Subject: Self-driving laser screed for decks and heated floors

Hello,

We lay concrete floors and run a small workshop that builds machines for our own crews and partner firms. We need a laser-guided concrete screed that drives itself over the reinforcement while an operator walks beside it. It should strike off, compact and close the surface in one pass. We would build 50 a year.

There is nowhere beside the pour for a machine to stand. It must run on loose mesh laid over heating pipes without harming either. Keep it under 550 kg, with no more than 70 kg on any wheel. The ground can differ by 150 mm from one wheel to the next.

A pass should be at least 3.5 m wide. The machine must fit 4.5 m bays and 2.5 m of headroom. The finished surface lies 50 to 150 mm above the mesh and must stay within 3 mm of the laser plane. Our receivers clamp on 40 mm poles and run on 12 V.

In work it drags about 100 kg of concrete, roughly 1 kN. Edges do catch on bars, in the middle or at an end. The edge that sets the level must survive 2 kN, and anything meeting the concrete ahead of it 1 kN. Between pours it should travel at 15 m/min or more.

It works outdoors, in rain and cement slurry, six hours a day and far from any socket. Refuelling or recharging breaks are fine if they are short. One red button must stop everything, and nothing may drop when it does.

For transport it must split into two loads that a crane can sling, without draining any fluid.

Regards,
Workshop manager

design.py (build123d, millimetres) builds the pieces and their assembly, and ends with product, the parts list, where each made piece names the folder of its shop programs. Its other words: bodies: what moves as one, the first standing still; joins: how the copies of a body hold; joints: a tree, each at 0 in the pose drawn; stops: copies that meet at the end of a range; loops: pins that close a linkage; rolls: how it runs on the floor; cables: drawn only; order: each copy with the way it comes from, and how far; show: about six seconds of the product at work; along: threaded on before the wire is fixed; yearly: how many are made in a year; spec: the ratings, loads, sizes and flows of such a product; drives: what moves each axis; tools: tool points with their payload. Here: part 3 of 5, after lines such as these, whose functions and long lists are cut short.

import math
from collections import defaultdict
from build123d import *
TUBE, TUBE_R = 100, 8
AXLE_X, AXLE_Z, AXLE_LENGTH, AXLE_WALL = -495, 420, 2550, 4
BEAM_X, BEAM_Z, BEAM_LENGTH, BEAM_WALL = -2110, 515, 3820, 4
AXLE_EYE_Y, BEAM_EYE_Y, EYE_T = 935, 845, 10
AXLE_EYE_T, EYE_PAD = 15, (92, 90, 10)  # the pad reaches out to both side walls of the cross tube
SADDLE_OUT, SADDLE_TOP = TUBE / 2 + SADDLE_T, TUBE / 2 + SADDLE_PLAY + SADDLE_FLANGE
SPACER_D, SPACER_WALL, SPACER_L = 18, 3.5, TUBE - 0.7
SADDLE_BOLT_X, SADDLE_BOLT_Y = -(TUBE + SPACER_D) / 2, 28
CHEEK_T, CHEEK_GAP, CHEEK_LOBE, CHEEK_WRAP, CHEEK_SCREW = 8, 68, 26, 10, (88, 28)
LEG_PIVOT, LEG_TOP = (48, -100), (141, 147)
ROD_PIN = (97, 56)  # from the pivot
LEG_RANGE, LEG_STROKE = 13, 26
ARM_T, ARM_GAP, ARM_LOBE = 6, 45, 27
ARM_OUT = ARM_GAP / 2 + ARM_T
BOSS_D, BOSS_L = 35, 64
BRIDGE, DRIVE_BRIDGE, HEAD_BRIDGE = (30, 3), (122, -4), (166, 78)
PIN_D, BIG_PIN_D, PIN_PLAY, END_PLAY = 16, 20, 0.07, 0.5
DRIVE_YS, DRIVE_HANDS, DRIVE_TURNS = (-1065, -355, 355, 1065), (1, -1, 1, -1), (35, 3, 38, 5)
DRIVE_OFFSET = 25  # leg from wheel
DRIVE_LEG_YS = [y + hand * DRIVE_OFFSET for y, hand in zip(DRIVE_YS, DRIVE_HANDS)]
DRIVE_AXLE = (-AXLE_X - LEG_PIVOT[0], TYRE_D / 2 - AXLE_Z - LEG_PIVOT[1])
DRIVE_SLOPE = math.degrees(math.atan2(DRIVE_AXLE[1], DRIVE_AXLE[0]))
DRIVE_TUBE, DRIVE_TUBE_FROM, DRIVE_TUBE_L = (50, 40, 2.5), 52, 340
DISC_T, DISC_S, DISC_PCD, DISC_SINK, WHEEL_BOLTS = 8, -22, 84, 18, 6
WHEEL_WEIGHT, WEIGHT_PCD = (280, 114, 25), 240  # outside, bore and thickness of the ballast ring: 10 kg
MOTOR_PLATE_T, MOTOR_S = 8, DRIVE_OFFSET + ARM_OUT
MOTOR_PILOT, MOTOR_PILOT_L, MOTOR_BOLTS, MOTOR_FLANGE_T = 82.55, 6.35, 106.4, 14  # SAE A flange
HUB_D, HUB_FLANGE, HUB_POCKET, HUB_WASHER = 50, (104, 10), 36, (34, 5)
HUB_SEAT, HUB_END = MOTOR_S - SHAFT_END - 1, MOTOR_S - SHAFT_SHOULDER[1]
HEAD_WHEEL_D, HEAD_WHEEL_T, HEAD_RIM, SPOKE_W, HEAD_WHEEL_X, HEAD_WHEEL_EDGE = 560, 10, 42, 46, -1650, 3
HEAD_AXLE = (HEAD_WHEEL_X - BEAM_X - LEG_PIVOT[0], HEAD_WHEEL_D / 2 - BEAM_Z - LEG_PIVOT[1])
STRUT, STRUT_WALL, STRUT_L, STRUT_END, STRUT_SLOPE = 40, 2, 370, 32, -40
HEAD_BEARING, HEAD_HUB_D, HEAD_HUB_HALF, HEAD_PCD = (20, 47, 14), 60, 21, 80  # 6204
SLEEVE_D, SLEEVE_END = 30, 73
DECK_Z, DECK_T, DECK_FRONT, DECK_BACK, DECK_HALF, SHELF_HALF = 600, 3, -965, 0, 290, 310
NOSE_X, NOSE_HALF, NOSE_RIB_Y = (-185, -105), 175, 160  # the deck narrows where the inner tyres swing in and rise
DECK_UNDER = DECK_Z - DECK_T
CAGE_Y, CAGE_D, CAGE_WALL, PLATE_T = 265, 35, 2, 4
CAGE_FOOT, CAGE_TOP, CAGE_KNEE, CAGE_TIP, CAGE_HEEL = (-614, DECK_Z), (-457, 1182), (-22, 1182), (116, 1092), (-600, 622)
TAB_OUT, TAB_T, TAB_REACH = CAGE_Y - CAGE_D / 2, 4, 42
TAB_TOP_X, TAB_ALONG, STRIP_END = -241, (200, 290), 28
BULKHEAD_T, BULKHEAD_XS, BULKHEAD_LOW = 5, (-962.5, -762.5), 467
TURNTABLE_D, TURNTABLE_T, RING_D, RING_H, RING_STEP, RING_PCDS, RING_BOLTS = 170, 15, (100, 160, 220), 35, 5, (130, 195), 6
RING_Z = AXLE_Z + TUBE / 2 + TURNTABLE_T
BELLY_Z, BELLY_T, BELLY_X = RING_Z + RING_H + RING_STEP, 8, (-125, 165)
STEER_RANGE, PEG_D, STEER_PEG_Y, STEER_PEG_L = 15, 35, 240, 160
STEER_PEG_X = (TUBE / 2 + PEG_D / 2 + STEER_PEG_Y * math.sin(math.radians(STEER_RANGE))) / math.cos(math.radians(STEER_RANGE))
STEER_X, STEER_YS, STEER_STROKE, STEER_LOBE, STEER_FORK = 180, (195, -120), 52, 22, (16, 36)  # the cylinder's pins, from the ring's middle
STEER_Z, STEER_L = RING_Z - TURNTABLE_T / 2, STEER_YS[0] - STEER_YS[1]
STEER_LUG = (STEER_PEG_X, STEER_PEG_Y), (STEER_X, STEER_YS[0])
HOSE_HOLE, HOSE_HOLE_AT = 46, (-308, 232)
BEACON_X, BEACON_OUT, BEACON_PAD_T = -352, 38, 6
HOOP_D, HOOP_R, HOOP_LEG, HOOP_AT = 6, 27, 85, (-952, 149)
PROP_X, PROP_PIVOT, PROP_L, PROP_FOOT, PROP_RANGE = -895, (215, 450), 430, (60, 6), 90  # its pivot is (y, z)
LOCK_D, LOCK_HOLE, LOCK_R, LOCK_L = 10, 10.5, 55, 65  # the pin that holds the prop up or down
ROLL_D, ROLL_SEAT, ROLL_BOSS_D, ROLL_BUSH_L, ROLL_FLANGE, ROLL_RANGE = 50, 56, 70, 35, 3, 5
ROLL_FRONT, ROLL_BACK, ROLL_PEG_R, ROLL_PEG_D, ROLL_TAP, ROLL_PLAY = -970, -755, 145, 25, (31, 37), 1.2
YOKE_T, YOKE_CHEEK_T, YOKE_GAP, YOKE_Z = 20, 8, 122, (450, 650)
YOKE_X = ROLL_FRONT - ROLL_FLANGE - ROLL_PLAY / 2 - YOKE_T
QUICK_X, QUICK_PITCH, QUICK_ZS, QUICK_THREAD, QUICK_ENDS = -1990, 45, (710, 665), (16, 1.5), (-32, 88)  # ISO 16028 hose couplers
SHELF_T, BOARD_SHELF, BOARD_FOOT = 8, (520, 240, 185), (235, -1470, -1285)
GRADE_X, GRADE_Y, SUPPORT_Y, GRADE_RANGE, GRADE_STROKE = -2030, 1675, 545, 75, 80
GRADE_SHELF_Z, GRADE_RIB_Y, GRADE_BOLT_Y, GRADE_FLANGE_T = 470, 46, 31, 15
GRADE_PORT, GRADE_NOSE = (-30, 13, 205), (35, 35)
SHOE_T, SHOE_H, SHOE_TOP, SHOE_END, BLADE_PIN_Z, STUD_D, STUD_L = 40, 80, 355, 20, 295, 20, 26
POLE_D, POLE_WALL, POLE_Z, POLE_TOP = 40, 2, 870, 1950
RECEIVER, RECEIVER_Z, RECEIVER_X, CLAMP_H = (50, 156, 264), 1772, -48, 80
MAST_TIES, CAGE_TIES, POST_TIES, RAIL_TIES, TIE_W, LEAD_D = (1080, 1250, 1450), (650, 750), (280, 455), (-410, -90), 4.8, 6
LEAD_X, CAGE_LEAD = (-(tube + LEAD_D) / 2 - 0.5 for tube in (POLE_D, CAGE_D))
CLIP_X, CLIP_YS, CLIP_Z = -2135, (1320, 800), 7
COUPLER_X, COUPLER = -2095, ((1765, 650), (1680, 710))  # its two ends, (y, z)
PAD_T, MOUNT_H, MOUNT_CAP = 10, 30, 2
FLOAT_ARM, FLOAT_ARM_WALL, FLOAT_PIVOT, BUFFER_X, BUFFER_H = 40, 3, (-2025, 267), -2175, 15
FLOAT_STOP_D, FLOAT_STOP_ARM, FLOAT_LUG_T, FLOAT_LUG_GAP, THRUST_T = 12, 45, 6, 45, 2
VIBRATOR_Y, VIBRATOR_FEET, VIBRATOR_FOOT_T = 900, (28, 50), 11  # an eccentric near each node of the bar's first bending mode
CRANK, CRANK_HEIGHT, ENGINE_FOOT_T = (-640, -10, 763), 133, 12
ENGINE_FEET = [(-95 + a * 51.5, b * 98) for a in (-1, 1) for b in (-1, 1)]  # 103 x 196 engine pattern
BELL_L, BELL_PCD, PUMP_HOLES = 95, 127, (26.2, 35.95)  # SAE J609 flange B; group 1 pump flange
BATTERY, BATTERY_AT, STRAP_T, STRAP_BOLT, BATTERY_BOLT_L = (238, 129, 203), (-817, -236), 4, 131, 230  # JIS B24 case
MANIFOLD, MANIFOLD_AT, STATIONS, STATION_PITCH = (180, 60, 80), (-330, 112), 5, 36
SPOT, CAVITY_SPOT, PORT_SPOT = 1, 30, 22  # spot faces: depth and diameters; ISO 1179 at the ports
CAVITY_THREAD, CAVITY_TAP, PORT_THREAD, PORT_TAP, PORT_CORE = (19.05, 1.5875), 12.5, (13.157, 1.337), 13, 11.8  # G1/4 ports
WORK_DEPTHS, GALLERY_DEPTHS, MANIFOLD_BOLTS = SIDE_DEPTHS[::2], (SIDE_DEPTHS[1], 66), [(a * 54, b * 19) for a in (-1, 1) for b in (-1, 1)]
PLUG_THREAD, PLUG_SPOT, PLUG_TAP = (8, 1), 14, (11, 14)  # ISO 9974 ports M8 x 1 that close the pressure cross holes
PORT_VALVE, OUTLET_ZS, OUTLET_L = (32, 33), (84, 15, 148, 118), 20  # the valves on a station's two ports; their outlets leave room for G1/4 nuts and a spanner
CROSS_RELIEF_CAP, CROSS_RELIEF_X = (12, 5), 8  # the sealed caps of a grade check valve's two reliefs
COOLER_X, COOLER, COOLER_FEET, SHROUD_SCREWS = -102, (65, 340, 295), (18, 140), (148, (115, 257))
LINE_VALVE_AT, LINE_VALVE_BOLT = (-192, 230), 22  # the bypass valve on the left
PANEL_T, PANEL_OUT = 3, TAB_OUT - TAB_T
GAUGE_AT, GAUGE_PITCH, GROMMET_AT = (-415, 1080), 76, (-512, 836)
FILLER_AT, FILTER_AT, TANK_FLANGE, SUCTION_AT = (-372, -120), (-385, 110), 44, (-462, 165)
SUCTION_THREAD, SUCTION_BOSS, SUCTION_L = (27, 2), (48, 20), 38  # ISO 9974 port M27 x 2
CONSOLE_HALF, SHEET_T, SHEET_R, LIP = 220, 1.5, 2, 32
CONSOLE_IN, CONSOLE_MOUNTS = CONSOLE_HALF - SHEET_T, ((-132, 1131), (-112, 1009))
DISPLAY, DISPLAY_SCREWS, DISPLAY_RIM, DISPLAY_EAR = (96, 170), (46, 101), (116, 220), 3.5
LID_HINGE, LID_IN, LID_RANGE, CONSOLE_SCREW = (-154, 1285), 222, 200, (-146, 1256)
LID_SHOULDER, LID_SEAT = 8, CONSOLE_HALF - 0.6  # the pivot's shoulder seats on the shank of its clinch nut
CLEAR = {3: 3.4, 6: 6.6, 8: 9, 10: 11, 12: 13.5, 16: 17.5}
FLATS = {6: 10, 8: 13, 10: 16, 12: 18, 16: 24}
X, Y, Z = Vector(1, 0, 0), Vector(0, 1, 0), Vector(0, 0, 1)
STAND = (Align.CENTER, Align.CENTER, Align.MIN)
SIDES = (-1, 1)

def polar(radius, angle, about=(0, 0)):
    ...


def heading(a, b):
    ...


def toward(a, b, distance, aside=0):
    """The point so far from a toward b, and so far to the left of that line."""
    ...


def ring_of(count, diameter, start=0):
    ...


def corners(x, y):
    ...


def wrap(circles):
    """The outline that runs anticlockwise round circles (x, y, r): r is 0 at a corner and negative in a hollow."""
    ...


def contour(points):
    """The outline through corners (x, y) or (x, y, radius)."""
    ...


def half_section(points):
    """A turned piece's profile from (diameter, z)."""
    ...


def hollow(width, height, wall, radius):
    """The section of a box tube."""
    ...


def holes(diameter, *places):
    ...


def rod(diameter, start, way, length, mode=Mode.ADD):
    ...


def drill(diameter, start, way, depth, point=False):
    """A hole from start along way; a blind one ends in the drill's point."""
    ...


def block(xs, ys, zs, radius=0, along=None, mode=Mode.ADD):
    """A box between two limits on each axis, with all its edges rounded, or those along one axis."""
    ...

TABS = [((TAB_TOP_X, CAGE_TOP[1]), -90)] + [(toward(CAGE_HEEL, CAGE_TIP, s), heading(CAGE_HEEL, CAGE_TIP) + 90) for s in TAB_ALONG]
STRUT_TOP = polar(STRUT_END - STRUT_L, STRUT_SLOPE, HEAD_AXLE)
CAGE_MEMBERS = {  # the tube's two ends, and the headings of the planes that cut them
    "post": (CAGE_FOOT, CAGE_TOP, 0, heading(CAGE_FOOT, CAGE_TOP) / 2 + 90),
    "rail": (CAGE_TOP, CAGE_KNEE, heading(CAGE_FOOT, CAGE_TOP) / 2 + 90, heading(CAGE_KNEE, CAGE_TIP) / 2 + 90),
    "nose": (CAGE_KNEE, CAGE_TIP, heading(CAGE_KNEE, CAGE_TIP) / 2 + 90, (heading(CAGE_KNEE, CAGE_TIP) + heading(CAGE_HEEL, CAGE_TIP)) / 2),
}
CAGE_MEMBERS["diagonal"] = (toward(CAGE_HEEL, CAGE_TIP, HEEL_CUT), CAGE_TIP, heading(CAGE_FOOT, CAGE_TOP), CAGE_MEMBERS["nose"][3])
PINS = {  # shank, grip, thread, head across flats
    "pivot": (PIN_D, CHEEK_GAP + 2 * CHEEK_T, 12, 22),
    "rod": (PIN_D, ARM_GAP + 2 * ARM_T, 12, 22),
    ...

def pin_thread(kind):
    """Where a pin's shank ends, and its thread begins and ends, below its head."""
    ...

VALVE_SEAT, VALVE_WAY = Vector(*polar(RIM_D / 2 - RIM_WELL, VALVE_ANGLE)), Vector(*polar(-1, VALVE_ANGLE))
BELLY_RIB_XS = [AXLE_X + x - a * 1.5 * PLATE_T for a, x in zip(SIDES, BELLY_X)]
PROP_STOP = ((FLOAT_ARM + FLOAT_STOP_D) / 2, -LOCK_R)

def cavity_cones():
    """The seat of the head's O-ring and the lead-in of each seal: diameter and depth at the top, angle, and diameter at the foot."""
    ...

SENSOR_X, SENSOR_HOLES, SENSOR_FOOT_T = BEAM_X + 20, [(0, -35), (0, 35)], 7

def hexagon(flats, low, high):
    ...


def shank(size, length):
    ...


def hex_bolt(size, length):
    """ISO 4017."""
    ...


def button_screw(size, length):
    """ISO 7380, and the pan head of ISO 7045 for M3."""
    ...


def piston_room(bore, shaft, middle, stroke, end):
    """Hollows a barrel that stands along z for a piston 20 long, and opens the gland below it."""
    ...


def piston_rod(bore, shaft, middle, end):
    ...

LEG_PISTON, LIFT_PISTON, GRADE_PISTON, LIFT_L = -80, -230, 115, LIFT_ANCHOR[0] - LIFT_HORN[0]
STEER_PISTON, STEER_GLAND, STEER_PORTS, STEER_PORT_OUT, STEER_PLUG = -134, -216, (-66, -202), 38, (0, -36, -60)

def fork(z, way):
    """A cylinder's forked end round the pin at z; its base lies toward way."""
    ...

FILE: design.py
def make_steer_cylinder():
    """Its origin is on its anchor pin; its two elbows and its sensor's plug look back toward that pin."""
    with BuildPart() as part:
        fork(0, -1)
        rod(40, (0, 0, STEER_GLAND), Z, -40 - STEER_GLAND)
        for z in STEER_PORTS:
            rod(14, (0, 0, z), X, STEER_PORT_OUT + 7)
            rod(12, (STEER_PORT_OUT, 0, z), Z, 20)
        rod(14, Vector(STEER_PLUG) - Z * 15 - Y * 7, Y, 7 - STEER_PLUG[1])
        rod(12, STEER_PLUG, -Z, 15)
        piston_room(32, 16, STEER_PISTON, STEER_STROKE, STEER_GLAND)
    return part.part


def make_steer_rod():
    with BuildPart() as part:
        piston_rod(32, 16, STEER_PISTON, 40 - STEER_L)
        fork(-STEER_L, 1)
    return part.part


GRADE_BASE = GRADE_SHELF_Z + SHELF_T
GRADE_BLOCK, GRADE_PLUG = (122, 180), 230
GRADE_PIPE, GRADE_PIPE_Y, GRADE_ENDS = (8, 5), 26, (22, 209)


def make_grade_cylinder():
    """Stands on its rod-end flange; a steel pipe leads from its port block to a boss at each end of the barrel."""
    outside, bore = GRADE_PIPE
    pipes = [(side, z, (0, side * GRADE_PIPE_Y, min(z, face)), abs(face - z)) for side, z, face in zip(SIDES, GRADE_ENDS, GRADE_BLOCK)]
    with BuildPart() as part:
        with BuildSketch():
            RectangleRounded(44, 2 * GRADE_BOLT_Y + 20, 8)
            holes(10, (0, -GRADE_BOLT_Y), (0, GRADE_BOLT_Y))
        extrude(amount=GRADE_FLANGE_T)
        revolve(half_section([(0, 0), (40, 0), (40, 218), (34, 222), (14, 222), (14, GRADE_PLUG), (0, GRADE_PLUG)]), Axis.Z)
        rod(GRADE_NOSE[0], (0, 0, 0), -Z, GRADE_NOSE[1])
        for side, z, start, length in pipes:
            block((-7, 7), sorted((0, side * (GRADE_PIPE_Y + 7))), (z - 7, z + 7))
            rod(outside, start, Z, length)
            drill(bore, start, Z, length)
            drill(bore - 1, (0, 0, z), Y * side, GRADE_PIPE_Y + 4)
        piston_room(32, 25, GRADE_PISTON, GRADE_STROKE, -GRADE_NOSE[1])
        drill(29, (0, 0, GRADE_ENDS[0] - 4), Z, GRADE_ENDS[1] - GRADE_ENDS[0] + 8)
    return part.part


def make_grade_port_block():
    """Each of its two nipples is drilled through to one pipe; the two cylinders of a side are teed here, so that the blade can tilt."""
    (x, y, z), bore, middle = GRADE_PORT, GRADE_PIPE[1], sum(GRADE_BLOCK) / 2
    with BuildPart() as part:
        block((-42, 24), (-GRADE_PIPE_Y - 6, GRADE_PIPE_Y + 6), GRADE_BLOCK, 4, Axis.Z)
        rod(24, (-42, 0, middle), -X, 30)
        for side, face in zip(SIDES, GRADE_BLOCK):
            inlet, riser = Vector(x, side * y, middle), Vector(0, side * GRADE_PIPE_Y, middle)
            rod(13, (x, side * y, z), -Z, z - GRADE_BLOCK[1])
            drill(bore, inlet - Z * 3, Z, z - middle + 3)
            drill(bore - 1, inlet, (riser - inlet).normalized(), (riser - inlet).length)
            drill(bore, riser - Z * 3 * side, Z * side, abs(face - middle) + 3)
        drill(40, (0, 0, 0), Z, z)
    return part.part


def make_grade_rod():
    with BuildPart() as part:
        piston_rod(32, 25, GRADE_PISTON, SHOE_TOP - GRADE_BASE)
        rod(STUD_D, (0, 0, SHOE_TOP - GRADE_BASE), -Z, STUD_L)
    return part.part


VIBRATOR_Z, VIBRATOR_PORT, VIBRATOR_NECK, VIBRATOR_SHAFT = 55, (0, 15, 95), 55, 12


def vibrator_body(diameter):
    """A round body on a foot, with a neck at each end; its shaft runs along y."""
    block((-37, 37), (-65, 65), (0, VIBRATOR_FOOT_T), 8, Axis.Z)
    block((-16, 16), (-36, 36), (VIBRATOR_FOOT_T, VIBRATOR_Z))
    rod(diameter, (0, -40, VIBRATOR_Z), Y, 80)
    rod(30, (0, -VIBRATOR_NECK, VIBRATOR_Z), Y, 2 * VIBRATOR_NECK)
    for x, y in corners(*VIBRATOR_FEET):
        drill(CLEAR[8], (x, y, 0), Z, VIBRATOR_FOOT_T)

def make_vibrator():
    """Its shaft comes in from -y."""
    with BuildPart() as part:
        vibrator_body(86)
        drill(74, (0, -22, VIBRATOR_Z), Y, 44)
        drill(VIBRATOR_SHAFT + 0.1, (0, -VIBRATOR_NECK, VIBRATOR_Z), Y, VIBRATOR_NECK + 40.1)
    return part.part


def make_vibrator_motor():
    with BuildPart() as part:
        vibrator_body(50)
        for side in SIDES:
            rod(14, (0, side * VIBRATOR_PORT[1], VIBRATOR_PORT[2]), -Z, 25)
        drill(VIBRATOR_SHAFT + 0.1, (0, -VIBRATOR_NECK, VIBRATOR_Z), Y, 2 * VIBRATOR_NECK)
    return part.part


def make_shaft_casing():
    length = VIBRATOR_Y - 2 * VIBRATOR_NECK
    with BuildPart() as part:
        revolve(half_section([(VIBRATOR_SHAFT + 0.4, 0), (28, 0), (28, 45), (22, 50), (22, length - 50), (28, length - 45), (28, length), (VIBRATOR_SHAFT + 0.4, length)]), Axis.Z)
    return part.part


def make_vibrator_rotor():
    """The motor's shaft, the two flexible shafts and the half-round weight on each; they turn in step."""
    with BuildPart() as part:
        for side in SIDES:
            rod(68, (0, side * VIBRATOR_Y - 17, VIBRATOR_Z), Y, 34)
        block((-40, 40), (-VIBRATOR_Y - 40, VIBRATOR_Y + 40), (VIBRATOR_Z, VIBRATOR_Z + 40), mode=Mode.SUBTRACT)
        rod(VIBRATOR_SHAFT, (0, -VIBRATOR_Y - 40, VIBRATOR_Z), Y, 2 * VIBRATOR_Y + 80)
    return part.part


def make_slewing_inner_ring():
    bore, race, outside = RING_D
    with BuildPart() as part:
        revolve(half_section([(bore, 0), (race, 0), (race, 14), (race + 12, 20), (race, 26), (race, RING_H), (bore, RING_H)]), Axis.Z)
        for x, y in ring_of(RING_BOLTS, RING_PCDS[0]):
            drill(CLEAR[8], (x, y, 0), Z, RING_H)
            drill(15, (x, y, RING_H), -Z, 9)
    return part.part


def make_slewing_outer_ring():
    race, outside, top = RING_D[1] + 0.2, RING_D[2], RING_H + RING_STEP
    with BuildPart() as part:
        revolve(half_section([(race, RING_STEP), (outside, RING_STEP), (outside, top), (race, top), (race, 26), (race + 12, 20), (race, 14)]), Axis.Z)
        for x, y in ring_of(RING_BOLTS, RING_PCDS[1], 30):
            drill(8, (x, y, top), -Z, 22)
    return part.part


VALVE_H, VALVE_THREAD, COIL_PLUGS, SEAL_LAND = 108, 11, ((0, -32, 31), (0, -32, 76)), (2.5, 3.8)


def make_cartridge_valve():
    """z = 0 is its seat on the manifold; two coils are stacked on its stem."""
    with BuildPart() as part:
        nose, top = [(CAVITY_THREAD[0], 0), (CAVITY_THREAD[0], -VALVE_THREAD)], VALVE_THREAD
        for mouth, depth, angle, diameter in cavity_cones()[1:]:  # a neck at each port, and a sealing land below it
            land = depth + SEAL_LAND[0]
            nose += [(diameter - 3.7, -top), (diameter - 3.7, -land), (diameter - 0.05, -land), (diameter - 0.05, -land - SEAL_LAND[1])]
            top = land + SEAL_LAND[1]
        revolve(half_section([(0, 0), *nose, (0, -top)]), Axis.Z)
        add(hexagon(24, 0, 10))
        revolve(half_section([(0, 10), (35, 10), (35, 52), (22, 52), (22, 55), (35, 55), (35, 97), (18, 97), (18, VALVE_H), (0, VALVE_H)]), Axis.Z)
        for x, y, z in COIL_PLUGS:
            block((-8, 8), (y, 0), (z - 8, z + 8), 2, Axis.Y)
    return part.part


FITTING_L, FITTING_THREAD = 24, 11


def make_hose_fitting():
    with BuildPart() as part:
        add(hexagon(19, 0, 7))
        rod(PORT_THREAD[0], (0, 0, 0), -Z, FITTING_THREAD)
        rod(15, (0, 0, 7), Z, FITTING_L - 7)
        drill(7, (0, 0, FITTING_L), -Z, FITTING_L + PORT_TAP)
    return part.part


def make_port_plug():
    with BuildPart() as part:
        rod(12, (0, 0, 0), Z, 4)
        rod(PLUG_THREAD[0], (0, 0, 0), -Z, PLUG_THREAD[0])
        add(hexagon(4, 0.5, 4), mode=Mode.SUBTRACT)
    return part.part


def port_valve(rows):
    """A valve that two banjo bolts hold on a station's ports, with its outlets one over another; its origin is at the foot of the manifold's face."""
    width, depth = PORT_VALVE
    with BuildPart() as part:
        block((-width / 2, width / 2), (-depth, -1), (min(rows) - 10, max(rows) + 10), 2, Axis.Z)
        for z in rows:
            rod(13, (0, -depth, z), -Y, OUTLET_L)
        for down in WORK_DEPTHS:
            rod(PORT_SPOT - 2, (0, SPOT, MANIFOLD[2] - down), -Y, SPOT + 1)
            drill(PORT_THREAD[0] + 0.2, (0, SPOT, MANIFOLD[2] - down), -Y, SPOT + depth)
    return part.part


def make_grade_check_valve():
    """Its cross reliefs keep an inner grade cylinder from bending the blade when the outer one stands at its end."""
    diameter, height = CROSS_RELIEF_CAP
    with BuildPart() as part:
        add(port_valve(OUTLET_ZS[:2]))
        top = part.faces().sort_by(Axis.Z)[-1].center()
        for side in SIDES:
            rod(diameter, top + X * side * CROSS_RELIEF_X, Z, height)
    return part.part


BANJO_GRIP = PORT_VALVE[1] + SPOT


def make_banjo_bolt():
    with BuildPart() as part:
        add(hexagon(19, 0, 6))
        rod(PORT_THREAD[0], (0, 0, 0), -Z, BANJO_GRIP + FITTING_THREAD)
        drill(7, (0, 0, -8), -Z, BANJO_GRIP + FITTING_THREAD)
        drill(5, (-7, 0, -BANJO_GRIP / 2), X, 14)
    return part.part


def make_quick_coupler():
    """Plug and socket, coupled; z = 0 is the face of the plate, which holds the plug."""
    (back, front), size = QUICK_ENDS, QUICK_THREAD[0]
    with BuildPart() as part:
        revolve(half_section([(0, back), (12, back), (12, -18), (size, -18), (size, 0), (20, 0), (20, 24), (28, 24), (28, 62), (20, 62), (20, front - 14), (13, front - 14), (13, front), (0, front)]), Axis.Z)
        for low in (0, 62):
            add(hexagon(22, low, low + 10))
        drill(6.3, (0, 0, back), Z, front - back)
    return part.part


def make_coupler_nut():
    """ISO 4035."""
    with BuildPart() as part:
        add(hexagon(FLATS[16], 0, 8))
        drill(QUICK_THREAD[0], (0, 0, 0), Z, 8)
    return part.part


LINE_PORT, LINE_PLUG, FLOW_PORT = (14, 34, 42), (32, 0, 104), (-41, 18, (44, 18))


def line_valve():
    """A valve body that is screwed on from below, with two ports on its +y face."""
    block((-32, 32), (-18, 18), (0, 66), 4, Axis.Z)
    rod(22, (0, 0, 62), Z, 20)
    for side in SIDES:
        rod(16, (side * LINE_PORT[0], *LINE_PORT[1:]), -Y, 16)
        drill(8, (side * LINE_VALVE_BOLT, 0, 0), Z, 22)


def make_bypass_valve():
    with BuildPart() as part:
        line_valve()
        drill(10.1, (0, 0, 82), -Z, 30)
        drill(20.1, (0, 0, 32), Z, 20)
    return part.part


def solenoid():
    x, y, z = LINE_PLUG
    revolve(half_section([(0, 60), (22, 60), (22, z - 21), (35, z - 21), (35, z + 21), (18, z + 21), (18, z + 32), (0, z + 32)]), Axis.Z)
    block((0, x), (-8, 8), (z - 8, z + 8), 2, Axis.X)


def make_relief_valve():
    with BuildPart() as part:
        line_valve()
        solenoid()
    return part.part


def make_flow_valve():
    """Its ports look along -x: the inlet and the vibrator's outlet above, and two outlets for the rest of the flow below."""
    x, y, rows = FLOW_PORT
    with BuildPart() as part:
        block((-25, 25), (-35, 35), (0, 60), 4, Axis.Z)
        solenoid()
        for side in SIDES:
            for z in rows:
                rod(18, (x, side * y, z), X, 16)
            drill(8, (0, side * LINE_VALVE_BOLT, 0), Z, 22)
    return part.part


def make_bypass_lever():
    with BuildPart() as part:
        block((-135, 14), (-10, 10), (94, 106), 4)
        rod(10, (0, 0, 96), -Z, 50)
        rod(20, (0, 0, 32.1), Z, 19.8)
    return part.part


COOLER_PORT = (-COOLER[0] / 2 - 20, COOLER[1] / 2 - 15, COOLER[2] - 45)


def make_cooler_core():
    depth, width, height = COOLER
    with BuildPart() as part:
        Box(depth, width, height, align=STAND)
        for k in range(13):
            block((-depth / 2, 4 - depth / 2), (30 - width / 2, width / 2 - 30), (22 + 20 * k, 34 + 20 * k), mode=Mode.SUBTRACT)
        for side in SIDES:
            rod(22, (COOLER_PORT[0], side * COOLER_PORT[1], COOLER_PORT[2]), X, 20)
        for x, y in corners(*COOLER_FEET):
            drill(8, (x, y, 0), Z, 22)
    return part.part


def make_cooler_shroud():
    depth, width, height = COOLER
    with BuildPart() as part:
        block((depth / 2, depth / 2 + 62), (-width / 2, width / 2), (12, height), 14, Axis.X)
        block((depth / 2, depth / 2 + 58), (4 - width / 2, width / 2 - 4), (16, height - 4), 10, Axis.X, Mode.SUBTRACT)
        drill(236, (depth / 2, 0, height / 2 + 4), X, 62)
    return part.part


def make_shroud_screw():
    """Only its head stands out of the cooler."""
    with BuildPart() as part:
        Cylinder(6.5, 1.2, align=STAND)
        add(hexagon(FLATS[6], 1.2, 5))
    return part.part


def make_cooler_fan():
    """Motor and finger guard; z runs with the air."""
    with BuildPart() as part:
        revolve(half_section([(236, 0), (262, 0), (262, 6), (246, 8), (246, 42), (236, 42)]), Axis.Z)
        Cylinder(48, 66, align=STAND)
        for diameter in (116, 140, 164, 188, 212):
            revolve(half_section([(diameter, 36), (diameter + 8, 36), (diameter + 8, 41), (diameter, 41)]), Axis.Z)
        with PolarLocations(137, 4, 45):
            Cylinder(12, 5, align=STAND)
            Cylinder(5, 9, align=STAND)
        with Locations((0, 0, 37)):
            with PolarLocations(83, 8):
                Box(76, 6, 10)
    return part.part


FILTER_PORT = (48, 0, 22)


def tank_flange(thickness):
    with BuildPart() as part:
        with BuildSketch():
            add(wrap([(0, -TANK_FLANGE, 10), (0, 0, 38), (0, TANK_FLANGE, 10), (0, 0, 38)]))
            holes(CLEAR[6], (0, -TANK_FLANGE), (0, TANK_FLANGE))
            holes(56, (0, 0))
        extrude(amount=thickness)
    return part.part


def make_suction_fitting():
    with BuildPart() as part:
        add(hexagon(32, 0, 10))
        rod(SUCTION_THREAD[0], (0, 0, -16), Z, 16 + SUCTION_L)
        drill(19, (0, 0, -16), Z, 16 + SUCTION_L)
    return part.part


def tank_fitting(head, height, dip, port=None):
    """A unit that hangs in the tank's top by a two-bolt flange."""
    with BuildPart() as part:
        add(tank_flange(5))
        revolve(half_section([(0, -dip), (56, -dip), (56, 5), (head, 5), (head, height, 8), (0, height)]), Axis.Z)
        if port:
            rod(22, (0, 0, port[2]), X, port[0])
    return part.part


GAUGE_EAR = 13


def make_level_gauge():
    with BuildPart() as part:
        block((-21, 21), (-54, 54), (0, GAUGE_EAR), 8, Axis.Z)
        block((-21, 21), (-23, 23), (0, 19), 2, Axis.Z)
        block((-8, 8), (-19, 19), (16, 19), 4, Axis.Z, Mode.SUBTRACT)
        for side in SIDES:
            drill(10.4, (0, side * GAUGE_PITCH / 2, 0), Z, GAUGE_EAR)
    return part.part


def make_gauge_bolt():
    """Hollow, so that the oil gets into the glass."""
    with BuildPart() as part:
        add(hex_bolt(10, 30))
        drill(4, (0, 0, -30), Z, 24)
        drill(3, (-5, 0, -8), X, 10)
    return part.part


def make_blind_grommet():
    with BuildPart() as part:
        revolve(half_section([(0, -PANEL_T - 2), (16, -PANEL_T - 2), (18, -PANEL_T), (16, -PANEL_T), (16, 0), (24, 0), (20, 3), (0, 3)]), Axis.Z)
    return part.part


# ---- Engine and pump; their origin is on the crank axis at the engine's mounting face
CASE_L, BARREL_ANGLE, FUEL_Z, SILENCER_Z = 190, 25, 155, 195


def make_engine_block():
    base = -CRANK_HEIGHT
    with BuildPart() as part:
        with BuildPart(mode=Mode.PRIVATE) as barrel:
            block((-165, -35), (60, 250), (-50, 50), 12, Axis.Y)
            for k in range(9):
                block((-180, -20), (110 + 14 * k, 114 + 14 * k), (-64, 64), 14, Axis.Y)
            block((-155, -45), (250, 290), (-44, 44), 14)
        add(Rot(BARREL_ANGLE, 0, 0) * barrel.part)
        block((-CASE_L, 0), (-84, 84), (base + ENGINE_FOOT_T, 100), 26, Axis.X)
        block((-170, -20), (-116, 116), (base, base + ENGINE_FOOT_T), 10, Axis.Z)
        for x in (-170, -25):
            rod(26, (x, -30, 100), Z, FUEL_Z - 100)
        for x in (-150, -60):
            rod(34, (x, 215, 120), Z, SILENCER_Z - 120)
        for x, y in ENGINE_FEET:
            drill(CLEAR[10], (x, y, base), Z, ENGINE_FOOT_T)
        for y, z in ring_of(4, BELL_PCD, 45):
            drill(8, (0, y, z), -X, 18)
        drill(25.1, (0, 0, 0), -X, 40)
        drill(60, (-40, 0, 0), -X, 100)
    return part.part


def make_crankshaft():
    with BuildPart() as part:
        rod(59.8, (-139.9, 0, 0), X, 99.8)
        rod(25, (-41, 0, 0), X, 86)
        block((15, 45), (-3.5, 3.5), (0, 15.3))
    return part.part


def make_engine_cowl():
    """Fan cover and recoil starter."""
    with BuildPart() as part:
        extrude(Plane.YZ.offset(-CASE_L) * wrap([(0, 0, 148), (205, 70, 72)]), -72)
        fillet(part.faces().sort_by(Axis.X)[0].edges(), 22)
        revolve(Plane.XY * contour([(-CASE_L - 72, 0), (-CASE_L - 72, 96), (-CASE_L - 112, 82, 12), (-CASE_L - 112, 0)]), Axis.X)
        for y, z in ring_of(16, 186):
            drill(15, (-CASE_L - 80, y, z), -X, 32)
    return part.part


def make_fuel_tank():
    xs, ys, seam = (-255, 3), (-140, 105), FUEL_Z + 66
    with BuildPart() as part:
        block(xs, ys, (FUEL_Z, FUEL_Z + 156), 34)
        block((xs[0] - 5, xs[1] + 5), (ys[0] - 5, ys[1] + 5), (seam - 2, seam + 2), 39, Axis.Z)
    return part.part


def make_fuel_cap():
    with BuildPart() as part:
        revolve(half_section([(0, 0), (56, 0), (56, 6), (82, 6), (82, 26, 7), (0, 26)]), Axis.Z)
    return part.part


def make_silencer():
    with BuildPart() as part:
        block((-112, 5), (120, 290), (SILENCER_Z, SILENCER_Z + 125), 16)
        rod(26, (-55, 290, SILENCER_Z + 70), Y, 22)
    return part.part


def make_air_cleaner():
    with BuildPart() as part:
        block((-250, -122), (120, 285), (SILENCER_Z, SILENCER_Z + 120), 22)
    return part.part


STARTER_AT = (-122, 80)
STARTER_STUD = (114 - CASE_L, STARTER_AT[0] - 4, STARTER_AT[1] + 48)


def make_starter_motor():
    y, z = STARTER_AT
    with BuildPart() as part:
        rod(70, (-CASE_L, y, z), X, 52)
        rod(62, (52 - CASE_L, y, z), X, 125)
        rod(36, (-CASE_L + 20, y - 4, z + 48), X, 80)
        rod(10, STARTER_STUD, -X, 14)
    return part.part


def make_bell_housing():
    with BuildPart() as part:
        revolve(Plane.XY * contour([(0, 40), (0, 75), (10, 75), (10, 52), (BELL_L, 52), (BELL_L, 12.7), (BELL_L - 12, 12.7), (BELL_L - 12, 36)]), Axis.X)
        for y, z in ring_of(4, BELL_PCD, 45):
            drill(CLEAR[8], (0, y, z), X, 10)
        for y, z in corners(*PUMP_HOLES):
            drill(6, (BELL_L, y, z), -X, 14)
    return part.part


def make_jaw_coupling():
    with BuildPart() as part:
        rod(55, (12, 0, 0), X, 66)
        drill(25, (12, 0, 0), X, 33)
        block((12, 45), (-3.5, 3.5), (0, 15.6), mode=Mode.SUBTRACT)
        drill(12, (55, 0, 0), X, 23)
        block((55, 78), (-1.5, 1.5), (0, 7.4), mode=Mode.SUBTRACT)
    return part.part


PUMP_PORT, PUMP_ELBOW, PUMP_END, PUMP_COVER, PUMP_DRAIN = (BELL_L + 55, 52), 26, BELL_L + 98, 35, 16


RELIEF_SEAT, RELIEF_NOSE = (PUMP_END + PUMP_COVER / 2, -34, 0), (12.7, 28)  # size 08 two-way cavity


def make_gear_pump():
    """Its rear cover takes the main relief valve between the pump's outlet and a drain port."""
    with BuildPart() as part:
        block((BELL_L, BELL_L + 12), (-36, 36), (-45, 45), 8, Axis.X)
        block((BELL_L + 12, PUMP_END), (-34, 34), (-27, 27), 10, Axis.X)
        block((PUMP_END, PUMP_END + PUMP_COVER), (-34, 34), (-29, 29), 10, Axis.X)
        rod(18, (PUMP_END + PUMP_COVER, 0, 0), X, PUMP_DRAIN)
        drill(CAVITY_THREAD[0], RELIEF_SEAT, Y, CAVITY_TAP + 2)
        drill(RELIEF_NOSE[0], RELIEF_SEAT, Y, RELIEF_NOSE[1] + 2)
        rod(25.35, (BELL_L, 0, 0), -X, 5)
        rod(28, (PUMP_PORT[0], -PUMP_PORT[1] - 12, 0), Y, 2 * PUMP_PORT[1] + 12)
        rod(18, (PUMP_PORT[0], -PUMP_PORT[1], 0), -Z, PUMP_ELBOW)
        for y, z in corners(*PUMP_HOLES):
            drill(CLEAR[6], (BELL_L, y, z), X, 12)
        drill(12.1, (BELL_L - 5, 0, 0), X, 35)
        drill(30, (BELL_L + 30, 0, 0), X, 20)
    return part.part


def make_main_relief_valve():
    """It lies ahead of every other valve, hose and coupler; z = 0 is its seat on the pump."""
    nose, length = RELIEF_NOSE[0] - 0.05, RELIEF_NOSE[1]
    with BuildPart() as part:
        revolve(half_section([(0, -length), (nose, -length), (nose, -VALVE_THREAD), (CAVITY_THREAD[0], -VALVE_THREAD), (CAVITY_THREAD[0], 0), (17, 0), (17, 40, 2), (0, 40)]), Axis.Z)
        add(hexagon(24, 0, 12))
    return part.part


def make_pump_shaft():
    with BuildPart() as part:
        rod(12, (55, 0, 0), X, BELL_L - 24)
        rod(29.8, (BELL_L + 30.1, 0, 0), X, 19.8)
        block((55, 75), (-1.5, 1.5), (0, 7.2))
    return part.part


# ---- Electrics
TERMINALS = ((-90, 40), (90, 40))


CLAMP_TOP = 32


def terminal_clamp(length):
    """A post clamp in its insulating cover; z = 0 is the battery's top."""
    with BuildPart() as part:
        block((-16, length - 16), (-16, 16), (0, CLAMP_TOP), 4, Axis.Z)
        drill(16, (0, 0, 0), Z, 18)
    return part.part


def make_battery():
    length, width, height = BATTERY
    with BuildPart() as part:
        block((2 - length / 2, length / 2 - 2), (2 - width / 2, width / 2 - 2), (0, height - 22), 6, Axis.Z)
        block((-length / 2, length / 2), (-width / 2, width / 2), (height - 22, height), 6, Axis.Z)
        for x, y in TERMINALS:
            rod(16, (x, y, height), Z, 18)
        for k in range(6):
            rod(20, (35 * k - 87.5, -36, height), Z, 4)
    return part.part


RECEIVER_PLUG = (RECEIVER_X, 0, -22)
RECEIVER_SEAM, RECEIVER_SCREWS = RECEIVER_X - 4, [(RECEIVER_X + 6, 24 + 72 * k) for k in range(4)]
RECEIVER_KNOB_Z = POLE_TOP - RECEIVER_Z - 25 - CLAMP_H / 2


def make_receiver():
    """Its origin is on the pole's axis at the underside of the case; the clamp is part of the case."""
    depth, width, height = RECEIVER
    low = RECEIVER_KNOB_Z - CLAMP_H / 2
    with BuildPart() as part:
        block((RECEIVER_X - depth / 2, RECEIVER_X + depth / 2), (-width / 2, width / 2), (0, height), 10)
        extrude(Plane((RECEIVER_SEAM, 0, height / 2), x_dir=Y, z_dir=X) * hollow(width + 2, height + 2, 2, 11), 1, mode=Mode.SUBTRACT)
        for side in SIDES:
            for x, z in RECEIVER_SCREWS:
                drill(8, (x, side * width / 2, z), -Y * side, 3)
                add(at((x, side * (width / 2 - 3), z), Y * side) * button_screw(3, 2))
        for x, y in corners(depth / 2 - 4, width / 2 - 20):
            drill(30, (RECEIVER_X + x, y, 12), Z, height - 24)
        block((RECEIVER_X + depth / 2, 30), (-38, 38), (low, low + CLAMP_H), 8, Axis.Z)
        for side in SIDES:
            block((-14, 30), sorted((side * 22, side * 38)), (RECEIVER_KNOB_Z - 6, RECEIVER_KNOB_Z + 6), mode=Mode.SUBTRACT)
        rod(16, RECEIVER_PLUG, Z, -RECEIVER_PLUG[2])
        rod(12, (RECEIVER_X, -26, 0), -Z, 14)
        drill(POLE_D + 0.2, (0, 0, 0), Z, height)
        drill(8, (0, 0, RECEIVER_KNOB_Z), X, 30)
    return part.part


def make_receiver_window():
    height = RECEIVER[2] - 24
    with BuildPart() as part:
        Cylinder(15, height, align=STAND)
        fillet(part.edges().filter_by(GeomType.CIRCLE), 9)
    return part.part


KNOB_L = 20


def make_clamp_knob():
    """z = 0 is its tip."""
    with BuildPart() as part:
        with BuildSketch(Plane.XY.offset(KNOB_L)):
            Circle(15)
            holes(12, *ring_of(5, 35))
        extrude(amount=12)
        rod(8, (0, 0, 0), Z, KNOB_L)
    return part.part


SENSOR_PLUGS = (((40, 0, 22), X), ((-40, -12, 22), -X), ((-40, 12, 22), -X))


def make_tilt_sensor():
    with BuildPart() as part:
        block((-24, 24), (-45, 45), (0, SENSOR_FOOT_T), 6, Axis.Z)
        block((-24, 24), (-26, 26), (SENSOR_FOOT_T, 36), 5, Axis.Z)
        for plug, way in SENSOR_PLUGS:
            rod(13, plug, -way, 16)
        for x, y in SENSOR_HOLES:
            drill(CLEAR[6], (x, y, 0), Z, SENSOR_FOOT_T)
    return part.part


BEACON_STUD, BEACON_BASE = 20, 30


def make_beacon_base():
    with BuildPart() as part:
        Cylinder(38, BEACON_BASE, align=STAND)
        revolve(shank(10, BEACON_STUD), Axis.Z)
    return part.part


def make_beacon():
    with BuildPart() as part:
        revolve(half_section([(0, BEACON_BASE), (72, BEACON_BASE), (72, 124, 26), (0, 124)]), Axis.Z)
    return part.part


def make_display():
    """z = 0 is the panel's face."""
    with BuildPart() as part:
        with BuildSketch():
            RectangleRounded(*DISPLAY_RIM, 9)
        extrude(amount=16)
        block((0.5 - DISPLAY[0] / 2, DISPLAY[0] / 2 - 0.5), (0.5 - DISPLAY[1] / 2, DISPLAY[1] / 2 - 0.5), (-26, 0), 6, Axis.Z)
        block((-43, 43), (-76, 76), (14, 16), 3, Axis.Z, Mode.SUBTRACT)
        for u, v in corners(*DISPLAY_SCREWS):
            drill(CLEAR[6], (u, v, 0), Z, 16)
            drill(12, (u, v, DISPLAY_EAR), Z, 16)
    return part.part


BARREL_L, SOCKET_H = 34, 22


def panel_unit(head):
    """A 22 mm panel unit with the head's profile; z = 0 is the panel's face."""
    with BuildPart() as part:
        revolve(half_section([(0, -BARREL_L), (20, -BARREL_L), (20, -14), (22, -14), (22, 0), (30, 0), *head]), Axis.Z)
    return part.part


def switch(grip):
    with BuildPart() as part:
        add(panel_unit([(30, 8), (26, 10), (0, 10)]))
        block((-12, 12), (-grip / 2, grip / 2), (4, 28), 4, Axis.Y)
    return part.part


def make_socket():
    return panel_unit([(30, 4), (24, 4), (24, SOCKET_H), (0, SOCKET_H)])


def make_fuse_holder():
    return panel_unit([(30, 3), (22, 3), (22, 16, 3), (0, 16)])


def make_lid_pivot():
    """Shoulder screw; z = 0 is the end of the shoulder."""
    with BuildPart() as part:
        revolve(half_section([(0, -8), (6, -8), (6, 0), (8, 0), (8, LID_SHOULDER), (13, LID_SHOULDER), (13, LID_SHOULDER + 5.5), (0, LID_SHOULDER + 5.5)]), Axis.Z)
        add(hexagon(4, LID_SHOULDER + 2, LID_SHOULDER + 5.5), mode=Mode.SUBTRACT)
    return part.part


def make_lid_spring():
    """Four disc springs in series, 5 high when free; as fitted they press with about 1 kN."""
    each, t = (LID_SEAT + LID_SHOULDER - LID_IN - SHEET_T) / 4, 0.9
    with BuildPart() as part:
        for k in range(4):
            inner, outer = (k * each + (each - t) * ((k + side) % 2) for side in (0, 1))
            revolve(half_section([(8.2, inner), (16, outer), (16, outer + t), (8.2, inner + t)]), Axis.Z)
        revolve(half_section([(8.2, 0), (8.6, 0), (8.6, 4 * each), (8.2, 4 * each)]), Axis.Z)  # the stack as one solid
    return part.part


def cable_tie(tube, lead):
    """Holds a lead at x = lead against a tube."""
    with BuildPart() as part:
        with BuildSketch():
            for wall, mode in ((1.2, Mode.ADD), (0, Mode.SUBTRACT)):
                add(wrap([(0, 0, tube / 2 + wall), (lead, 0, LEAD_D / 2 + 0.5 + wall)]), mode=mode)
        extrude(amount=TIE_W / 2, both=True)
        block((tube / 2 + 0.5, tube / 2 + 6), (-3, 3), (-TIE_W / 2, TIE_W / 2))
    return part.part


def make_pole_cap():
    bore = POLE_D - 2 * POLE_WALL
    with BuildPart() as part:
        revolve(half_section([(0, 4), (POLE_D, 4, 3), (POLE_D, 0), (bore + 0.8, 0), (bore + 0.8, -10), (bore - 1, -13), (bore - 6, -13), (bore - 6, 0), (0, 0)]), Axis.Z)
    return part.part


def make_lead_clip():
    """A bonded base with a tie; the lead runs along y."""
    with BuildPart() as part:
        block((-14, 14), (-14, 14), (0, 3), 3, Axis.Z)
        block((-5, 5), (-3, 3), (0, CLIP_Z + 5))
        drill(LEAD_D + 0.4, (0, -3, CLIP_Z), Y, 6)
    return part.part


def make_pole_tie():
    return cable_tie(POLE_D, LEAD_X)


def make_cage_tie():
    return cable_tie(CAGE_D, CAGE_LEAD)


def make_lead_coupler():
    """A keyed plug and socket, screwed together; it parts the mast's lead for transport."""
    length = math.dist(*COUPLER)
    with BuildPart() as part:
        revolve(half_section([(0, 0), (10, 0), (20, 14), (20, length / 2 - 10), (24, length / 2 - 8),
                              (24, length / 2 + 8), (20, length / 2 + 10), (20, length - 14), (10, length), (0, length)]), Axis.Z)
    return part.part


# ---- Where each copy stands, what it moves with, and the order of assembly
PLACES, BODIES, JOINS, JOINTS, LOOPS, DRIVES, WHEELS = defaultdict(list), defaultdict(list, frame=[]), [], [], [], [], []


def at(origin, way=Z, x=None):
    """A place whose z axis points along way."""
    return Location(Plane(origin, x_dir=x or (X if abs(Vector(way).dot(X)) < 0.5 else Y), z_dir=way))


def upright(x, y, z, angle=0):
    """A plate that stands along the direction of travel: its sketch is (x, z)."""
    return at((x, y, z), -Y) * Rot(0, 0, angle)


def copy(piece, place, body):
    PLACES[piece].append(place)
    BODIES[body].append(f"{piece}-{len(PLACES[piece])}")
    return BODIES[body][-1]


class Bench:
    """A group of pieces that is built aside; new copies move with its body, and their places count from its origin."""

    def __init__(self, name, body, origin=Location()):
        self.name, self.body, self.origin, self.steps = name, body, origin, []

    def put(self, names, way=Z, travel=150, **more):
        self.steps.append({"put": names, **(more if "path" in more else {"from": list(way), "travel": travel, **more})} if any("put" in step for step in self.steps) else {"put": names})
        return names

    def copies(self, piece, *places, body=None):
        return [copy(piece, self.origin * place, body or self.body) for place in places]

    def fit(self, piece, *places, way=Z, travel=150, body=None, join=None, to=(), **more):
        names = self.put(self.copies(piece, *places, body=body), way, travel, **more)
        JOINS.extend([name, other, join] for name in names for other in to)
        return names

    def weld(self, piece, *places, to, **more):
        return self.fit(piece, *places, join="weld", to=to, **more)

    def screw(self, piece, points, way, travel=150, **more):
        """Screws or nuts that bear at the points and come from way."""
        return self.fit(piece, *[at(point, way) for point in points], way=way, travel=travel, **more)

    def bolt(self, piece, nut, points, way, grip, travel=150, **more):
        self.screw(piece, points, way, travel, **more)
        self.screw(f"Lock nut M{nut}", [Vector(point) - way * grip for point in points], -way, 40, **more)

    def pin(self, piece, kind, middle, way, **more):
        shank, grip, thread, flats = PINS[kind]
        self.bolt(piece, thread, [Vector(middle) + way * grip / 2], way, grip, pin_thread(kind)[2] + 10, **more)

    def bobbins(self, kind, points, way):
        for point in points:
            ends = at(point, way), at(Vector(point) + way * MOUNT_H, -way)
            self.put(self.copies(f"{kind} mount", ends[0]) + self.copies(f"{kind} mount stud", *ends), way, 50)

    def clinch(self, points, way, sheet):
        self.screw("Clinch nut", points, way, 12, join="press", to=sheet)

    def take(self, group, way=Z, travel=600, **more):
        self.steps.append({"group": group.name, "steps": group.steps})
        self.put(["@" + group.name], way, travel, **more)


def joint(name, on, moves, place, axis, limits=None, kind="hinge", **more):
    JOINTS.append({"name": name, "type": kind, "on": on, "moves": moves, "at": list(place), "axis": list(axis), **({"range": list(limits)} if limits else {}), **more})


def xz(point, y=0):
    return Vector(point[0], y, point[1])


def press_dowel(bench, saddle, origin):
    bench.fit("Saddle dowel", at(origin + X * SADDLE_OUT, -X), way=-X, travel=20, join="press", to=saddle)


def clamp_saddle(bench, group, origin):
    bench.take(group, X, 250)
    middles = [origin + Vector(SADDLE_BOLT_X, a * SADDLE_BOLT_Y, 0) for a in SIDES]
    bench.fit("Saddle spacer", *[Pos(middle - Z * SPACER_L / 2) for middle in middles], way=-X, travel=50)
    bench.bolt("Saddle bolt", 10, [middle + Z * SADDLE_TOP for middle in middles], Z, 2 * SADDLE_TOP)


def bush(bench, piece, boss, middle, length):
    for a in SIDES:
        bench.screw(piece, [middle + Y * a * length / 2], Y * a, 40, join="press", to=boss)


def bearing(bench, piece, place, way, inner_body, outer_body, seat):
    inner, outer = bench.copies(f"{piece} inner ring", place, body=inner_body), bench.copies(f"{piece} outer ring", place, body=outer_body)
    bench.put(inner + outer, way, 60)
    JOINS.append([*outer, *seat, "press"])
    return inner


def drive_arm(arm, name, cheeks, hand, turn):
    """The tube, motor, hub and wheel of a drive leg; hand points from the wheel to its motor."""
    out, outward, wheel, lean = Y * hand, Y * math.copysign(1, arm.origin.position.Y), f"{name} wheel", Rot(0, -DRIVE_SLOPE, 0)
    centre = xz(DRIVE_AXLE, -hand * DRIVE_OFFSET)
    fixed = lambda s: at(centre + out * s, out, xz(DRIVE_AXLE))
    turning = lambda s: at(centre + out * s, out, xz(polar(1, turn)))
    tube = arm.weld("Drive arm tube", lean * upright(DRIVE_TUBE_FROM, hand * (ARM_OUT + DRIVE_TUBE[1] / 2), 0), to=cheeks, way=out)
    arm.weld("Motor plate", fixed(MOTOR_S - MOTOR_PLATE_T / 2), to=tube, way=-out)
    rim = Bench(f"{name} rim", wheel, arm.origin)
    hoop = rim.fit("Rim", turning(0))
    rim.weld("Drive disc", turning(DISC_S), to=hoop, way=-out, travel=60)
    valve = turning(0) * at(VALVE_SEAT, VALVE_WAY, Z)
    rim.fit("Tyre valve", valve, way=(valve.position - centre).normalized(), travel=50, join="snap", to=hoop)
    tyre = rim.fit("Tyre", turning(0), way=out, travel=80, join="press", to=hoop)  # levered on over the well; its air presses the beads on their seats
    rim.fit("Wheel weight", turning(DISC_S + DISC_T), way=out, travel=60)
    rim.screw("Drive wheel screw, thread lock", [(turning(DISC_S) * Pos(p)).position for p in ring_of(WHEEL_BOLTS, WEIGHT_PCD, 30)], -out, 40)

    def finish(leg):
        motor = arm.copies("Wheel motor", fixed(MOTOR_S)) + arm.copies("Motor shaft", turning(MOTOR_S), body=wheel)
        leg.put(motor, out, 120)
        leg.bolt("Motor bolt", 12, [(fixed(MOTOR_S + MOTOR_FLANGE_T) * Pos(p)).position for p in ring_of(2, MOTOR_BOLTS, 90)], out, MOTOR_FLANGE_T + MOTOR_PLATE_T, body=arm.body)
        hub = leg.fit("Drive hub", turning(0), way=-out, travel=80, body=wheel)
        leg.fit("Hub washer", fixed(HUB_SEAT - HUB_WASHER[1]), way=-out, travel=40, body=wheel)
        leg.screw("Flange screw, thread lock", [fixed(HUB_SEAT - HUB_WASHER[1]).position], -out, 50, body=wheel)
        leg.take(rim, -out, 100)
        leg.screw("Drive wheel screw, thread lock", [(turning(DISC_S) * Pos(p)).position for p in ring_of(WHEEL_BOLTS, DISC_PCD, 30)], -out, 40, body=wheel)
        leg.fit("Hub plug", fixed(DISC_S), way=-out, travel=30, body=wheel, join="press", to=hub)
        leg.screw("Panel screw, nylon patch", [xz(CHEEK_SCREW) - xz(LEG_PIVOT) + outward * (CHEEK_GAP / 2 + CHEEK_T)], outward, 30)
        joint(wheel, arm.body, wheel, arm.origin.position + centre, Y)
        DRIVES.append({"joint": wheel, "by": motor, "rated": 300, "peak": 370, "speed": 70})
        WHEELS.append([wheel, *tyre])
    return finish


def head_arm(arm, name, cheeks, hand, turn):
    """The strut, hub and wheel of a head leg; hand points from the wheel to its strut."""
    out, wheel = Y * hand, f"{name} wheel"
    along = lambda s: at(xz(HEAD_AXLE) + out * s, out, xz(polar(1, turn)))
    strut = arm.weld("Head arm strut", upright(STRUT_TOP[0], hand * (ARM_OUT + STRUT / 2), STRUT_TOP[1], STRUT_SLOPE), to=cheeks, way=out)
    arm.weld("Axle sleeve", along(0), to=strut, way=-out)
    unit = Bench(f"{name} wheel unit", wheel, arm.origin)
    hub = unit.fit("Head hub", along(0))
    bearing(unit, "Head bearing", along(-HEAD_HUB_HALF), -out, arm.body, wheel, hub)
    unit.fit("Head bearing spacer", along(0), way=out, travel=50, body=arm.body)
    bearing(unit, "Head bearing", along(HEAD_HUB_HALF - HEAD_BEARING[2]), out, arm.body, wheel, hub)
    disc = unit.fit("Head wheel", along(0), way=-out, travel=50)
    unit.screw("Hub screw, thread lock", [(along(-HEAD_WHEEL_T / 2) * Pos(p)).position for p in ring_of(WHEEL_BOLTS, HEAD_PCD, 30)], -out, 40)

    def finish(leg):
        leg.take(unit, X, 400)
        leg.bolt("Wheel axle", 16, [along(-HEAD_HUB_HALF).position], -out, HEAD_HUB_HALF + SLEEVE_END, body=arm.body)
        joint(wheel, arm.body, wheel, arm.origin.position + xz(HEAD_AXLE), Y)
        WHEELS.append([wheel, *disc])
    return finish

def leg(bench, name, origin, hand, turn, cheek, bridge, build_arm, speed):
    """One wheel with its arm, cylinder and saddle, built aside and clamped on the tube."""
    pivot, out = xz(LEG_PIVOT), Y * hand
    bracket = Bench(f"{name} bracket", bench.body, Pos(origin))
    saddle = bracket.fit("Saddle", Pos())
    bracket.weld("Leg cheek", *[upright(0, a * (CHEEK_GAP + CHEEK_T) / 2, 0) for a in SIDES], to=saddle, way=X)
    press_dowel(bracket, saddle, Vector())
    arm = Bench(f"{name} weldment", f"{name} arm", Pos(origin + pivot))
    boss = arm.fit("Arm boss", at((0, 0, 0), Y))
    cheeks = [arm.weld(cheek, upright(0, a * (ARM_GAP + ARM_T) / 2, 0), to=boss, way=Y * a, travel=50) for a in (-hand, hand)]
    arm.weld("Arm bridge", at(xz(bridge, -ARM_GAP / 2), Y), to=cheeks[0] + cheeks[1], way=X)
    finish = build_arm(arm, name, cheeks[1], hand, turn)
    bush(arm, "Arm bush", boss, Vector(), BOSS_L)
    whole = Bench(f"{name} leg", bench.body, arm.origin)
    whole.take(bracket)
    whole.take(arm, -Z, 250)
    whole.pin("Pivot pin", "pivot", (0, 0, 0), -out)
    top, foot = xz(LEG_TOP) - pivot, xz(ROD_PIN)
    place = at(top, top - foot, Y.cross(top - foot))
    cylinder = whole.put(whole.copies("Leg cylinder", place, body=f"{name} barrel") + whole.copies("Leg rod", place, body=f"{name} rod"), X + Z, 250)
    whole.pin("Pivot pin", "pivot", top, -out)
    whole.pin("Rod pin", "rod", foot, out, body=arm.body)
    joint(f"{name} leg", bench.body, arm.body, origin + pivot, Y, (-LEG_RANGE, LEG_RANGE))
    joint(f"{name} cylinder", bench.body, f"{name} barrel", origin + xz(LEG_TOP), Y)
    joint(f"{name} stroke", f"{name} barrel", f"{name} rod", origin + xz(LEG_TOP), (foot - top).normalized(), (-LEG_STROKE, LEG_STROKE), "slide")
    LOOPS.append({"between": [f"{name} rod", arm.body], "at": list(origin + pivot + foot), "axis": list(Y)})
    DRIVES.append({"joint": f"{name} leg", "by": cylinder, "rated": 480, "peak": 750, "speed": speed})  # the legs of a side share one valve and its load
    finish(whole)
    clamp_saddle(bench, whole, origin)


STEER_PINS = [Vector(AXLE_X + STEER_X, y, STEER_Z) for y in STEER_YS]


def build_axle():
    axle = Bench("drive axle", "axle")
    top = AXLE_Z + TUBE / 2
    tube = axle.fit("Cross tube", Pos(AXLE_X, 0, AXLE_Z))
    plate = axle.weld("Turntable plate", Pos(AXLE_X, 0, top), to=tube)
    for y in (-AXLE_EYE_Y, AXLE_EYE_Y):
        axle.weld("Axle eye", at((AXLE_X, y, top + EYE_PAD[2]), X), to=axle.weld("Eye pad", Pos(AXLE_X, y, top), to=tube))
    axle.fit("Steer bush", Pos(STEER_PINS[1]), travel=30, join="press", to=plate)
    axle.put(axle.copies("Slewing inner ring", Pos(AXLE_X, 0, RING_Z)) + axle.copies("Slewing outer ring", Pos(AXLE_X, 0, RING_Z), body="frame"))
    axle.screw("Ring screw, thread lock", [(AXLE_X + x, y, RING_Z + RING_H - 9) for x, y in ring_of(RING_BOLTS, RING_PCDS[0])], Z)
    joint("steer", "frame", "axle", (AXLE_X, 0, RING_Z), Z, (-STEER_RANGE, STEER_RANGE))
    for k, (y, hand, turn) in enumerate(zip(DRIVE_LEG_YS, DRIVE_HANDS, DRIVE_TURNS), 1):
        leg(axle, f"drive {k}", Vector(AXLE_X, y, AXLE_Z), hand, turn, "Drive arm cheek", DRIVE_BRIDGE, drive_arm, 6)
    return axle


def build_frame():
    frame = Bench("frame weldment", "frame")
    deck = frame.fit("Deck", Pos(0, 0, DECK_UNDER))
    sides = frame.weld("Frame side", *[upright(0, a * CAGE_Y, 0) for a in SIDES], to=deck, way=-Z)
    bearer = Bench("roll bearer", "frame")  # welded, and then bored, while it is still small enough for the mill
    boss = bearer.fit("Roll boss", at((ROLL_FRONT, 0, BEAM_Z), X))
    bulkheads = [bearer.weld("Bulkhead", at((x, 0, BEAM_Z), X), to=boss, way=X * a, travel=40)[0] for a, x in zip(SIDES, BULKHEAD_XS)]
    bearer.weld("Roll peg", at((ROLL_BACK, ROLL_PEG_R, BEAM_Z), -X), to=bulkheads, way=-X, travel=260)
    frame.take(bearer, -Z, 200)
    JOINS.extend([bulkhead, other, "weld"] for bulkhead in bulkheads for other in deck + sides)
    ribs = frame.weld("Belly rib", *[at((x, 0, DECK_UNDER), X) for x in BELLY_RIB_XS], to=deck + sides, way=-Z)
    frame.weld("Nose rib", *[upright(0, a * NOSE_RIB_Y, 0) for a in SIDES], to=deck + ribs[1:], way=-Z)
    pegs = frame.weld("Steer peg", *[at((AXLE_X + STEER_PEG_X, a * STEER_PEG_Y, DECK_UNDER), -Z) for a in SIDES], to=deck, way=-Z)
    frame.weld("Belly plate", Pos(AXLE_X, 0, BELLY_Z), to=sides + ribs + pegs, way=-Z)
    lug = frame.weld("Steer lug", Pos(AXLE_X + STEER_PEG_X, STEER_PEG_Y, STEER_Z) * Rot(0, 0, heading(*STEER_LUG)), to=pegs[1:], way=-Z)
    hinge = Vector(PROP_X, *PROP_PIVOT)
    lugs = frame.weld("Prop lug", *[at(hinge + X * a * (FLOAT_LUG_GAP + FLOAT_LUG_T) / 2, X) for a in SIDES], to=deck + sides[1:], way=-Z)
    frame.weld("Prop stop", at(hinge + Vector(0, *PROP_STOP), X), to=lugs, way=X, travel=70)
    frame.weld("Hose hoop", *[Pos(HOOP_AT[0], a * HOOP_AT[1], DECK_Z) for a in SIDES], to=deck)
    for a in SIDES:
        member = lambda name, to, way: frame.weld(f"Cage {name}", upright(*xz(CAGE_MEMBERS[name][0], a * CAGE_Y), heading(*CAGE_MEMBERS[name][:2])), to=to, way=way)
        post = member("post", deck, Y * a)
        rail = member("rail", post, Y * a)
        diagonal = member("diagonal", post, X)
        member("nose", rail + diagonal, Y * a)
        frame.weld("Cage gusset", upright(0, a * CAGE_Y, 0), to=deck + diagonal, way=X)
        frame.weld("Cage eye", upright(0, a * CAGE_Y, 0), to=post, way=-X)
        inside, (x, z) = a * (TAB_OUT - TAB_T / 2), CONSOLE_MOUNTS[0]
        frame.weld("Panel tab", *[upright(*xz(root, inside), -90) for root in (TABS[0][0], (x, z + TAB_REACH))], to=rail, way=-Y * a)
        frame.weld("Panel strip", upright(*xz(toward(CAGE_HEEL, CAGE_TIP, sum(TAB_ALONG) / 2), inside), TABS[1][1]), to=diagonal, way=-Y * a)
    frame.weld("Beacon pad", Pos(BEACON_X, CAGE_Y, CAGE_TOP[1] + CAGE_D / 2), to=rail)
    frame.weld("Battery tray", Pos(*BATTERY_AT, DECK_Z), to=deck)
    for a, face in zip(SIDES, (ROLL_FRONT, ROLL_BACK)):
        frame.screw("Roll bush", [(face, 0, BEAM_Z)], X * a, 60, join="press", to=boss)
    frame.fit("Steer bush", Pos(STEER_PINS[0]), way=-Z, travel=30, join="press", to=lug)
    frame.screw("Hose grommet", [(*HOSE_HOLE_AT, DECK_Z)], Z, 30, join="snap", to=deck)
    return frame


def fit_prop(bench):
    hinge, half = Vector(PROP_X, *PROP_PIVOT), FLOAT_LUG_GAP / 2 + FLOAT_LUG_T
    prop = Bench("prop", "prop")
    tube = prop.fit("Prop leg", at(hinge, X))
    prop.weld("Prop foot", at(hinge - Y * PROP_L, -Y), to=tube, way=-Y)
    bench.take(prop, path=[[0, -20, 0], [0, 0, -200]])
    bench.fit("Thrust washer", *[at(hinge + X * a * (FLOAT_ARM + END_PLAY) / 2, X * a) for a in SIDES], way=-Z, travel=100)
    bench.pin("Rod pin", "rod", hinge, X)
    lock = bench.screw("Prop pin", [hinge - Y * LOCK_R + X * half], X, LOCK_L + 5, body="prop pin")
    joint("prop pin", "frame", "prop pin", hinge - Y * LOCK_R, X, (0, LOCK_L + 5), "slide", comes_out=True)
    joint("prop", "frame", "prop", hinge, X, (0, PROP_RANGE), after={"prop pin": LOCK_L + 5}, holds_by=lock + tube)


def build_yoke():
    yoke = Bench("yoke weldment", "yoke")
    plate = yoke.fit("Yoke plate", at((YOKE_X, 0, BEAM_Z), X))
    shaft = yoke.weld("Roll shaft", at((YOKE_X, 0, BEAM_Z), X), to=plate, way=-X, travel=260)
    JOINS.append([*shaft, *plate, "press"])
    yoke.weld("Yoke cheek", *[upright(0, a * (YOKE_GAP + YOKE_CHEEK_T) / 2, 0) for a in SIDES], to=plate, way=-X)
    joint("head roll", "frame", "yoke", (YOKE_X, 0, BEAM_Z), X, (-ROLL_RANGE, ROLL_RANGE), holds_by="load")  # the ground under the head wheels sets it
    return yoke
